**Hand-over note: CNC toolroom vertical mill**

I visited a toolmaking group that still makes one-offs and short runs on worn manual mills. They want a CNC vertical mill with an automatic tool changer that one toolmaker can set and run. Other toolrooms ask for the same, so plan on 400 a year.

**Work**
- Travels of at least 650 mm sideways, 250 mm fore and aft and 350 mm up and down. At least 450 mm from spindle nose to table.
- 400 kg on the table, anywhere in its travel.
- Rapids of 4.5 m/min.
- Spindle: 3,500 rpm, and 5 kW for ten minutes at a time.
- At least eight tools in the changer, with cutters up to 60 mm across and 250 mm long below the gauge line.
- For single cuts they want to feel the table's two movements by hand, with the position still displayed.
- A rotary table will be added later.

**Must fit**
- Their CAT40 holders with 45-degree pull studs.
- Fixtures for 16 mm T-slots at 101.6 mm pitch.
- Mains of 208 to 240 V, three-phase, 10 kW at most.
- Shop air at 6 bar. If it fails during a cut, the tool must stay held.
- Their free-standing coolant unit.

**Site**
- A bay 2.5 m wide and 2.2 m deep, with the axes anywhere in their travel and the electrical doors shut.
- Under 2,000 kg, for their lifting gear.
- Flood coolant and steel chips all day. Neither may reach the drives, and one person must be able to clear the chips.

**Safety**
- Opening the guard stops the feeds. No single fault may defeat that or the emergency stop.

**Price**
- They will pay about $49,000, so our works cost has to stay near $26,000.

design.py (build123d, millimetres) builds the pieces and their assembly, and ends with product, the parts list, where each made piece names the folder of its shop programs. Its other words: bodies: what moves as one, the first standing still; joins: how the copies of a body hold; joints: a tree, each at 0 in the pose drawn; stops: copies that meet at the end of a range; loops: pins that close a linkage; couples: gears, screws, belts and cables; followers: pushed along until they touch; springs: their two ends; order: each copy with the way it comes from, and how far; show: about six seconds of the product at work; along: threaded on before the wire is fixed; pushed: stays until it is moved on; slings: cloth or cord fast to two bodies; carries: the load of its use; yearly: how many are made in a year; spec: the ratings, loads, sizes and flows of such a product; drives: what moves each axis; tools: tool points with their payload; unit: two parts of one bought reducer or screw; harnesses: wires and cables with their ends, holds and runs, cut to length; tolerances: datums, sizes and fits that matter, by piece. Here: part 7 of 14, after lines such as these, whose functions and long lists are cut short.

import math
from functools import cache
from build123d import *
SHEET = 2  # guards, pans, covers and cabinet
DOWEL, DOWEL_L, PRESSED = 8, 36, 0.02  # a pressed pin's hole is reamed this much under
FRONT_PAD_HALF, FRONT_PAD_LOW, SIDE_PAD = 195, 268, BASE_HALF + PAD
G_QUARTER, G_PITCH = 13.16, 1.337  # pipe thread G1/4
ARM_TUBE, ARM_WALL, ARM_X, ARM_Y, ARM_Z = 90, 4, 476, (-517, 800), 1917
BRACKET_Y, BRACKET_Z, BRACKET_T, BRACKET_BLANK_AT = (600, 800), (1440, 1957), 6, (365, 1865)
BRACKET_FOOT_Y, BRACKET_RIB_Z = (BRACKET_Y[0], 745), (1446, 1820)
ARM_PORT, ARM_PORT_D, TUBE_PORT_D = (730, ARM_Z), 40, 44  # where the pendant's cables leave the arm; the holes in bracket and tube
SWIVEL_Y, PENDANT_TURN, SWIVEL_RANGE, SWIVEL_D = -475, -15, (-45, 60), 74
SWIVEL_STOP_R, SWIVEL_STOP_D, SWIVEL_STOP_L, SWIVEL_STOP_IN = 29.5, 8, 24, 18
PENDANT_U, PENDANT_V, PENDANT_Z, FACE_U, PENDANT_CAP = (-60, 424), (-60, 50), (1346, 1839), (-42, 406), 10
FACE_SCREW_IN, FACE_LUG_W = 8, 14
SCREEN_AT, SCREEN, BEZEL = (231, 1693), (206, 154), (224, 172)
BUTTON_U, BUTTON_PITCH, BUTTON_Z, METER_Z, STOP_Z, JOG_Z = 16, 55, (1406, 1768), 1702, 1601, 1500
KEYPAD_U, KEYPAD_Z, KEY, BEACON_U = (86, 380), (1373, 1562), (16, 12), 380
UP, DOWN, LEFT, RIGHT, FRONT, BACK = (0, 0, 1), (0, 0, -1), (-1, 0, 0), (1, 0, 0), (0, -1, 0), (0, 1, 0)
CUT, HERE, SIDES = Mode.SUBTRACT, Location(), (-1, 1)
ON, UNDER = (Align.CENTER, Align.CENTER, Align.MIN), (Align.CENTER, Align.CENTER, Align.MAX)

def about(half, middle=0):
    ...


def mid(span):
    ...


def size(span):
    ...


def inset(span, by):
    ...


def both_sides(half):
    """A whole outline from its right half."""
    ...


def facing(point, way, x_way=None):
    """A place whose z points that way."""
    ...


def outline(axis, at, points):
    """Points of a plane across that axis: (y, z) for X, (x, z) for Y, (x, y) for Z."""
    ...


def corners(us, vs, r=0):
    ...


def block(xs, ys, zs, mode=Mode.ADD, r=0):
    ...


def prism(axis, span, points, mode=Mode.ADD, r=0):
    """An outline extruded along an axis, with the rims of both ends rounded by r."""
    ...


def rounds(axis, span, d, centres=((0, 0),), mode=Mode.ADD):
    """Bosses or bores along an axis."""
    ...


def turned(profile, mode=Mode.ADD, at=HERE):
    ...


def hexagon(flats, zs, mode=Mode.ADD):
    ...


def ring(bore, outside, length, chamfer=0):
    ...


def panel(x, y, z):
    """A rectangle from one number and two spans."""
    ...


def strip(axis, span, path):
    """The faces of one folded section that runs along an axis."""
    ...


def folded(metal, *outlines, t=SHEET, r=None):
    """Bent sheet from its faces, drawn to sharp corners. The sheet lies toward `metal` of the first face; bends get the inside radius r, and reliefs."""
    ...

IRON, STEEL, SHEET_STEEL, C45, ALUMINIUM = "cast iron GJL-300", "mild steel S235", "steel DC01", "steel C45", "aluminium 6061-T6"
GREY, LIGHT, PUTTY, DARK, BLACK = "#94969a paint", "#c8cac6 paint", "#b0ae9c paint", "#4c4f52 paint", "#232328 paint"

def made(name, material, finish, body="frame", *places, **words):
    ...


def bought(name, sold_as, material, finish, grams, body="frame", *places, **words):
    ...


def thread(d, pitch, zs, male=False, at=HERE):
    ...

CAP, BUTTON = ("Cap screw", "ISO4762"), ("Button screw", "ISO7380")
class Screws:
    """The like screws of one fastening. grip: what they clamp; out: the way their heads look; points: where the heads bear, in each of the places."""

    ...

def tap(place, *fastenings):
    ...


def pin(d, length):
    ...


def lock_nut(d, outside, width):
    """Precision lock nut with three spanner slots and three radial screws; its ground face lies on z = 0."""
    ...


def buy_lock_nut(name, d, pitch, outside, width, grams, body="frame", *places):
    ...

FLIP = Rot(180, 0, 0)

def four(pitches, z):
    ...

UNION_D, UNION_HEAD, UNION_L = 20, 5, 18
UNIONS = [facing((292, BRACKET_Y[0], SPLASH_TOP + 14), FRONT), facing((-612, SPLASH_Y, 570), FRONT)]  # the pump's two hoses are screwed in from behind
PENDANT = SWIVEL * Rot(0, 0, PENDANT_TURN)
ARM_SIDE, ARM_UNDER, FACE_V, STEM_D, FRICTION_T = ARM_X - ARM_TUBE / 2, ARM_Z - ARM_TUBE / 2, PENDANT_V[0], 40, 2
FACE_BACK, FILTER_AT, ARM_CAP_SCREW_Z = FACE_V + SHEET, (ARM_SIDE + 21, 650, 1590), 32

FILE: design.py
def on_face(u, z):
    """A place on the pendant's face: x to the right, y up, z toward the operator."""
    return PENDANT * facing((u, FACE_V, z), FRONT, RIGHT)


SCREEN_PLACE, KEYPAD_PLACE = on_face(*SCREEN_AT), on_face(mid(KEYPAD_U), mid(KEYPAD_Z))
BUTTONS = [on_face(BUTTON_U + s * BUTTON_PITCH / 2, z) for s in SIDES for z in BUTTON_Z]  # two green, then two red
STOP_PLACE, JOG_PLACE, METER_PLACE, BEACON = on_face(BUTTON_U, STOP_Z), on_face(BUTTON_U, JOG_Z), on_face(BUTTON_U, METER_Z), PENDANT * Pos(BEACON_U, 0, PENDANT_Z[1])
BRACKET_SCREWS = Screws(CAP, 10, 25, BRACKET_T, "frame", RIGHT, [(SIDE_PAD + BRACKET_T, y, z) for y in (650, 725) for z in (1480, 1670, 1860)])
ARM_CAP_SCREWS = Screws(BUTTON, 6, 12, 3, "frame", FRONT, [(ARM_X, ARM_Y[0] - 3, ARM_Z + s * ARM_CAP_SCREW_Z) for s in SIDES])
FACE_SCREWS = Screws(BUTTON, 4, 10, SHEET, "pendant", FRONT, [(FACE_U[0] + FACE_SCREW_IN + k * size(inset(FACE_U, FACE_SCREW_IN)) / 3, FACE_V, z) for k in range(4) for z in inset(PENDANT_Z, PENDANT_CAP / 2)], PENDANT)
FACE_LUGS = [PENDANT * Pos(u, FACE_BACK, PENDANT_Z[0] + k * size(PENDANT_Z) / 3) * Rot(0, turn, 0) for u, turn in zip(FACE_U, (0, 180)) for k in (1, 2)]
FACE_SIDE_SCREWS = Screws(BUTTON, 4, 10, SHEET, "pendant", FRONT, [(FACE_SCREW_IN, -SHEET, 0)], *FACE_LUGS)
BRACKET_BLANK = Screws(BUTTON, 8, 20, 0, "frame", FRONT, [(BRACKET_BLANK_AT[0], BRACKET_Y[0], BRACKET_BLANK_AT[1])])  # closes the hole for a work lamp
SCREEN_SCREWS = Screws(BUTTON, 3, 8, 5, "pendant", DOWN, four((BEZEL[0] - 9, BEZEL[1] - 30), -5), SCREEN_PLACE)
KEYPAD_STUDS = [(k * 150, s * 99) for k in (-1, 0, 1) for s in SIDES]
METER_SCREW = Screws(BUTTON, 4, 10, SHEET, "pendant", UP, [(0, -30, 0)], METER_PLACE)
FILTER_SCREWS = Screws(CAP, 5, 50, 42, "frame", RIGHT, [(21, s * 14, 0) for s in SIDES], Pos(FILTER_AT))
KEY_ROWS = """
RR##.....#####
....##########
##############
####.....#####
####.###.#####
####.#.#.#####
####.###......
....##########
##############
##############
##############
##############""".split()  # R: the double-width reset key


def key_outlines(play):
    """The outline of each key, about the keypad's middle."""
    across, down = size(KEYPAD_U) / len(KEY_ROWS[0]), size(KEYPAD_Z) / len(KEY_ROWS)
    spots = [((k + 0.5) * across, (n + 0.5) * down, KEY[0]) for n, row in enumerate(KEY_ROWS) for k, mark in enumerate(row) if mark == "#"] + [(across, down / 2, KEY[0] + across)]
    return [Pos(u - size(KEYPAD_U) / 2, size(KEYPAD_Z) / 2 - v) * (face := Face.make_rect(wide + play, KEY[1] + play)).fillet_2d(3, face.vertices()) for u, v, wide in spots]


def make_arm_bracket():
    front, (bottom, top) = BRACKET_Y[0], BRACKET_Z
    with BuildPart() as bracket:
        folded(BACK, outline("Y", front, [(SIDE_PAD, bottom), (ARM_SIDE, bottom), (ARM_SIDE, top), (335, top), (SIDE_PAD + 20, top - 36), (SIDE_PAD, top - 36)]),
               panel(ARM_SIDE, BRACKET_Y, BRACKET_Z), panel(SIDE_PAD, BRACKET_FOOT_Y, (bottom, top - 36)), t=BRACKET_T, r=8)
        rounds("X", about(BRACKET_T, ARM_SIDE), ARM_PORT_D, [ARM_PORT], CUT)
        rounds("Y", about(BRACKET_T, front), UNION_D + 0.5, [tuple(UNIONS[0].position)[::2]], CUT)
        BRACKET_SCREWS.drill()
        tap(HERE, FILTER_SCREWS, BRACKET_BLANK)
    return bracket.part


def make_bracket_rib():
    """Welded to the bracket's three walls, so that the arm's weight doesn't twist them."""
    left, right, front = SIDE_PAD + BRACKET_T, ARM_SIDE - BRACKET_T, BRACKET_Y[0] + BRACKET_T
    with BuildPart() as rib:
        prism("Z", (0, BRACKET_T), [(left, front + 12), (left + 12, front), (right - 12, front), (right, front + 12), (right, BRACKET_Y[1] - 20), (left, BRACKET_FOOT_Y[1] - 5)])
    return rib.part


def stop_slot():
    with BuildSketch(Plane((ARM_X, SWIVEL_Y, ARM_UNDER))) as arc:
        SlotArc(Edge.make_circle(SWIVEL_STOP_R, start_angle=90 + PENDANT_TURN + SWIVEL_RANGE[0], end_angle=90 + PENDANT_TURN + SWIVEL_RANGE[1]), SWIVEL_STOP_D + 0.1)
    return arc.sketch

def make_pendant_arm():
    xs, zs, wall = about(ARM_TUBE / 2, ARM_X), about(ARM_TUBE / 2, ARM_Z), (ARM_UNDER, ARM_UNDER + ARM_WALL)
    with BuildPart() as arm:
        prism("Y", ARM_Y, corners(xs, zs, 2 * ARM_WALL))
        prism("Y", ARM_Y, corners(inset(xs, ARM_WALL), inset(zs, ARM_WALL), ARM_WALL), CUT)
        rounds("Z", wall, STEM_D + 0.1, [(ARM_X, SWIVEL_Y)], CUT)
        rounds("X", (ARM_SIDE, ARM_SIDE + ARM_WALL), TUBE_PORT_D, [ARM_PORT], CUT)  # clears the grommet's bead
        extrude(stop_slot(), amount=ARM_WALL, mode=CUT)
    return arm.part


def make_arm_grommet():
    neck, under = ARM_PORT_D - 0.1, -BRACKET_T - 0.1
    with BuildPart() as grommet:
        turned([(34, 3, 1), (46, 3), (46, 0), (neck, 0), (neck, under), (neck + 1.1, under), (neck - 1, under - 7), (34, under - 7, 1)])
    return grommet.part


def make_arm_cap():
    with BuildPart() as cap:
        prism("Y", (ARM_Y[0] - 3, ARM_Y[0]), corners(about(ARM_TUBE / 2, ARM_X), about(ARM_TUBE / 2, ARM_Z), 6))
        ARM_CAP_SCREWS.drill()
    return cap.part


def make_arm_cap_tab():
    with BuildPart() as tab:
        prism("Y", (0, 6), both_sides([(10, ARM_TUBE / 2 - ARM_WALL), (10, ARM_CAP_SCREW_Z - 8, 6)]))
        rounds("Y", (0, 6), ARM_CAP_SCREWS.d, [(0, ARM_CAP_SCREW_Z)], CUT)
    return tab.part


def make_swivel_post():
    collar = ARM_UNDER - FRICTION_T
    with BuildPart() as post:
        turned([(28, PENDANT_Z[1]), (SWIVEL_D, PENDANT_Z[1]), (SWIVEL_D, collar, 1), (STEM_D, collar), (STEM_D, collar + 7.5), (STEM_D - 2.3, collar + 7.5), (STEM_D - 2.3, collar + 10.5), (STEM_D, collar + 10.5),
                (STEM_D, collar + 26, 1), (28, collar + 26, 1)])
        rounds("Z", (collar - SWIVEL_STOP_IN - 1, collar), SWIVEL_STOP_D - PRESSED, [(0, SWIVEL_STOP_R)], CUT)
    return post.part


def make_friction_washer():
    return ring(STEM_D + 0.2, 50, FRICTION_T)


def make_swivel_lock_nut():
    return lock_nut(STEM_D, 58, 14)


def make_swivel_stop_pin():
    return pin(SWIVEL_STOP_D, SWIVEL_STOP_L)


PENDANT_PLAN = [(FACE_U[0], FACE_BACK), (PENDANT_U[0], FACE_BACK + 18), (PENDANT_U[0], PENDANT_V[1]), (PENDANT_U[1], PENDANT_V[1]), (PENDANT_U[1], FACE_BACK + 18), (FACE_U[1], FACE_BACK)]


def make_pendant_shell():
    with BuildPart() as shell:
        folded(BACK, *strip("Z", PENDANT_Z, PENDANT_PLAN))
    return shell.part


def pendant_cap(zs):
    """A plate that fills the shell's end, and takes the screws of the face."""
    slant, (left, right), back = SHEET * math.sqrt(2), inset(PENDANT_U, SHEET), PENDANT_V[1] - SHEET
    knee = FACE_BACK + 18 + slant - SHEET
    prism("Z", zs, [(FACE_U[0] + slant, FACE_BACK), (left, knee, 3), (left, back, 3), (right, back, 3), (right, knee, 3), (FACE_U[1] - slant, FACE_BACK)])
    FACE_SCREWS.tap()


def make_pendant_top():
    zs = (PENDANT_Z[1] - PENDANT_CAP, PENDANT_Z[1])
    with BuildPart() as top:
        pendant_cap(zs)
        rounds("Z", zs, 28, mode=CUT)
        rounds("Z", zs, 20, [(BEACON_U, 0)], CUT)
    return top.part


def make_pendant_bottom():
    with BuildPart() as bottom:
        pendant_cap((PENDANT_Z[0], PENDANT_Z[0] + PENDANT_CAP))
    return bottom.part


def make_face_lug():
    """Welded into the shell's bevel, about the edge of the face; takes one of the face's side screws."""
    slant, wall = SHEET * math.sqrt(2), PENDANT_U[0] + SHEET - FACE_U[0]
    with BuildPart() as lug:
        prism("Z", about(PENDANT_CAP / 2), [(slant, 0), (wall, slant - wall, 3), (wall, 2 * FACE_LUG_W), (FACE_LUG_W, 2 * FACE_LUG_W, 3), (FACE_LUG_W, 0)])
        FACE_SIDE_SCREWS.tap()
    return lug.part


def make_pendant_face():
    vs, keypad = (FACE_V, FACE_BACK), PENDANT.inverse() * KEYPAD_PLACE
    with BuildPart() as face:
        prism("Y", vs, corners(FACE_U, PENDANT_Z, 3))
        prism("Y", vs, corners(about(SCREEN[0] / 2 + 0.5, SCREEN_AT[0]), about(SCREEN[1] / 2 + 0.5, SCREEN_AT[1]), 1), CUT)
        prism("Y", vs, corners(about(29, BUTTON_U), about(14, METER_Z), 2), CUT)
        rounds("Y", vs, 22.3, [(BUTTON_U + s * BUTTON_PITCH / 2, z) for s in SIDES for z in BUTTON_Z] + [(BUTTON_U, STOP_Z), (BUTTON_U, JOG_Z)], CUT)  # 22 hole
        add([keypad * Solid.extrude(key, (0, 0, -SHEET)) for key in key_outlines(0.6)], mode=CUT)
        FACE_SCREWS.drill()
        FACE_SIDE_SCREWS.drill(PENDANT)
        SCREEN_SCREWS.drill(PENDANT)
        METER_SCREW.drill(PENDANT)
    return face.part


def make_keypad():
    with BuildPart() as keypad:
        block(about(size(KEYPAD_U) / 2 + 10), about(size(KEYPAD_Z) / 2 + 10), (-SHEET - 4, -SHEET))
        add([Pos(0, 0, -SHEET) * Solid.extrude(key, (0, 0, SHEET + 2)) for key in key_outlines(0)])
        rounds("Z", (-SHEET - 4, -SHEET), 6, KEYPAD_STUDS, CUT)
    return keypad.part


def make_keypad_stud():
    with BuildPart() as stud:
        turned([(0, 0), (5.5, 0), (5.5, 0.8), (4, 0.8), (4, 10, 0.4), (0, 10)])
    return stud.part


def make_keypad_nut():
    with BuildPart() as nut:
        hexagon(7, (0, 3.2))
        rounds("Z", (0, 3.2), 4, mode=CUT)
    return nut.part


def make_screen():
    with BuildPart() as screen:
        block(about(BEZEL[0] / 2 + 4), about(BEZEL[1] / 2), (-5, -SHEET))
        block(about(SCREEN[0] / 2), about(SCREEN[1] / 2), (-22, 0))
        SCREEN_SCREWS.drill()
    return screen.part


def make_screen_bezel():
    with BuildPart() as bezel:
        prism("Z", (0, 8), corners(about(BEZEL[0] / 2), about(BEZEL[1] / 2), 3))
        prism("Z", (0, 8), corners(about(SCREEN[0] / 2), about(SCREEN[1] / 2), 3), CUT)
        SCREEN_SCREWS.tap()
    return bezel.part


def make_load_meter():
    with BuildPart() as meter:
        block(about(34), (-38, 20), (-30, -SHEET))
        prism("Z", (-SHEET, 1), corners(about(28.8), about(13.8), 2))
        METER_SCREW.tap()
    return meter.part


def make_button_barrel():
    """22 device."""
    with BuildPart() as barrel:
        turned([(0, -20), (22, -20), (22, 0), (29.5, 0), (29.5, 8), (27, 11), (23, 11), (23, 1), (0, 1)])
    return barrel.part


def make_green_cap():
    with BuildPart() as cap:
        turned([(0, 1), (10, 1), (10, 5), (22.8, 5), (22.8, 11), (18, 12), (0, 12)])
    return cap.part


make_red_cap = make_green_cap


def make_contact_block():
    with BuildPart() as contacts:
        rounds("Z", (-20, -SHEET), 29)
        block(about(15), about(20), (-52, -20))
        rounds("Z", (-21, 0), 22, mode=CUT)
    return contacts.part


def make_stop_collar():
    with BuildPart() as collar:
        turned([(0, -20), (22, -20), (22, 0), (60, 0), (60, 1.5), (29.5, 1.5), (29.5, 11), (16.2, 11), (16.2, -5), (0, -5)])
    return collar.part


def make_stop_head():
    with BuildPart() as head:
        turned([(0, 0), (16, 0), (16, 17), (30, 17), (40, 23), (40, 33), (34, 38), (0, 39)])
    return head.part


def make_jog_body():
    with BuildPart() as body:
        turned([(0, -20), (22, -20), (22, 0), (78, 0), (78, 4), (72, 8), (10.1, 8), (10.1, -10), (0, -10)])
    return body.part


def make_jog_dial():
    with BuildPart() as dial:
        turned([(0, -10), (10, -10), (10, 8.2), (66, 8.2), (60, 16), (50, 16), (48, 30), (44, 32), (0, 32)])
        turned([(0, 32), (6, 32), (10, 46), (8, 50), (0, 50)], at=Pos(-15, 0, 0))
        with Locations((0, 0, 15.6)), PolarLocations(29, 50):
            Box(6, 0.5, 1, align=ON, mode=CUT)  # ticks
    return dial.part


def make_jog_nut():
    with BuildPart() as nut:
        hexagon(28, (-SHEET - 6, -SHEET))
        rounds("Z", (-20, 0), 22, mode=CUT)
    return nut.part


def make_beacon():
    with BuildPart() as beacon:
        turned([(0, -12), (20, -12), (20, 0), (52, 0), (52, 48), (48, 50), (48, 96), (42, 102), (0, 102)])
    return beacon.part


def make_air_regulator():
    """Knob above, filter bowl below; G1/4 ports to the front and the rear."""
    with BuildPart() as unit:
        block(about(21), about(21), (-30, 8), r=2)
        turned([(0, -130), (10, -130), (10, -118), (34, -108), (36, -30), (26, -30), (26, 40), (22, 44), (22, 58), (40, 62), (40, 72), (0, 72)])
        for s in SIDES:
            rounds("Y", (s * 8, s * 21), G_QUARTER, [(0, -18)], CUT)
        FILTER_SCREWS.drill()
    return unit.part


PUSH, STOP, JOG = "industrial push button 22 mm, momentary, flush", "emergency stop button 22 mm, 40 mm head, twist release, yellow ring 60", "jog handwheel encoder 78 mm, 100 pulses, 5 V"
BARREL_THREAD, COLLAR_THREAD = [thread(22, 1.5, (0, -20), True)], [thread(22, 1.5, (-SHEET, -21))]
made("Arm bracket", STEEL, "#5a5d5f paint", "frame", HERE)
made("Pendant arm", STEEL, "#a4a7ad paint", "frame", HERE)
made("Arm cap", SHEET_STEEL, "#7d7e7c paint", "frame", HERE)
made("Arm cap tab", STEEL, GREY, "frame", *(Pos(ARM_X, ARM_Y[0], ARM_Z) * Rot(0, turn, 0) for turn in (0, 180)))
made("Bracket rib", STEEL, "#5a5d5f paint", "frame", *(Pos(0, 0, z) for z in BRACKET_RIB_Z))
made("Swivel post", STEEL, DARK, "pendant", PENDANT, threads=[thread(STEM_D, 1.5, (ARM_UNDER + 8.5, ARM_UNDER + 24), True)])
made("Friction washer", "acetal (POM)", "black plastic", "pendant", *(PENDANT * Pos(0, 0, z) for z in (ARM_UNDER - FRICTION_T, ARM_UNDER + ARM_WALL)))
made("Pendant shell", SHEET_STEEL, LIGHT, "pendant", PENDANT)
made("Pendant top", STEEL, LIGHT, "pendant", PENDANT)
made("Pendant bottom", STEEL, LIGHT, "pendant", PENDANT)
made("Face lug", STEEL, LIGHT, "pendant", *FACE_LUGS)
made("Pendant face", "stainless steel 304", "#857a6c paint", "pendant", PENDANT)
made("Screen bezel", ALUMINIUM, "black anodised", "pendant", SCREEN_PLACE)
buy_lock_nut("Swivel lock nut", STEM_D, 1.5, 58, 14, 140, "pendant", PENDANT * Pos(0, 0, ARM_UNDER + ARM_WALL + FRICTION_T))
bought("Swivel stop pin", "hardened dowel pin 8 m6 x 24, steel, ISO 8734", "hardened steel, 60 HRC", "ground steel", 9.5, "pendant", PENDANT * Pos(0, SWIVEL_STOP_R, ARM_UNDER - FRICTION_T - SWIVEL_STOP_IN))
bought("Arm grommet", "snap bushing for a 40 hole in a 6 wall, bore 34", "PA6", "black plastic", 8, "frame", facing((ARM_SIDE - BRACKET_T, *ARM_PORT), LEFT))
bought("Keypad", "machine keypad, 137 keys, with scanner, 5 V", "PC", "#b4b8b0 plastic", 420, "pendant", KEYPAD_PLACE)
bought("Keypad stud", "weld stud ISO 13918 PT M4 x 10", "stainless steel 304", "stainless steel", 1, "pendant", *(KEYPAD_PLACE * Pos(*spot, -SHEET) * FLIP for spot in KEYPAD_STUDS), threads=[thread(4, 0.7, (1.5, 10), True)])
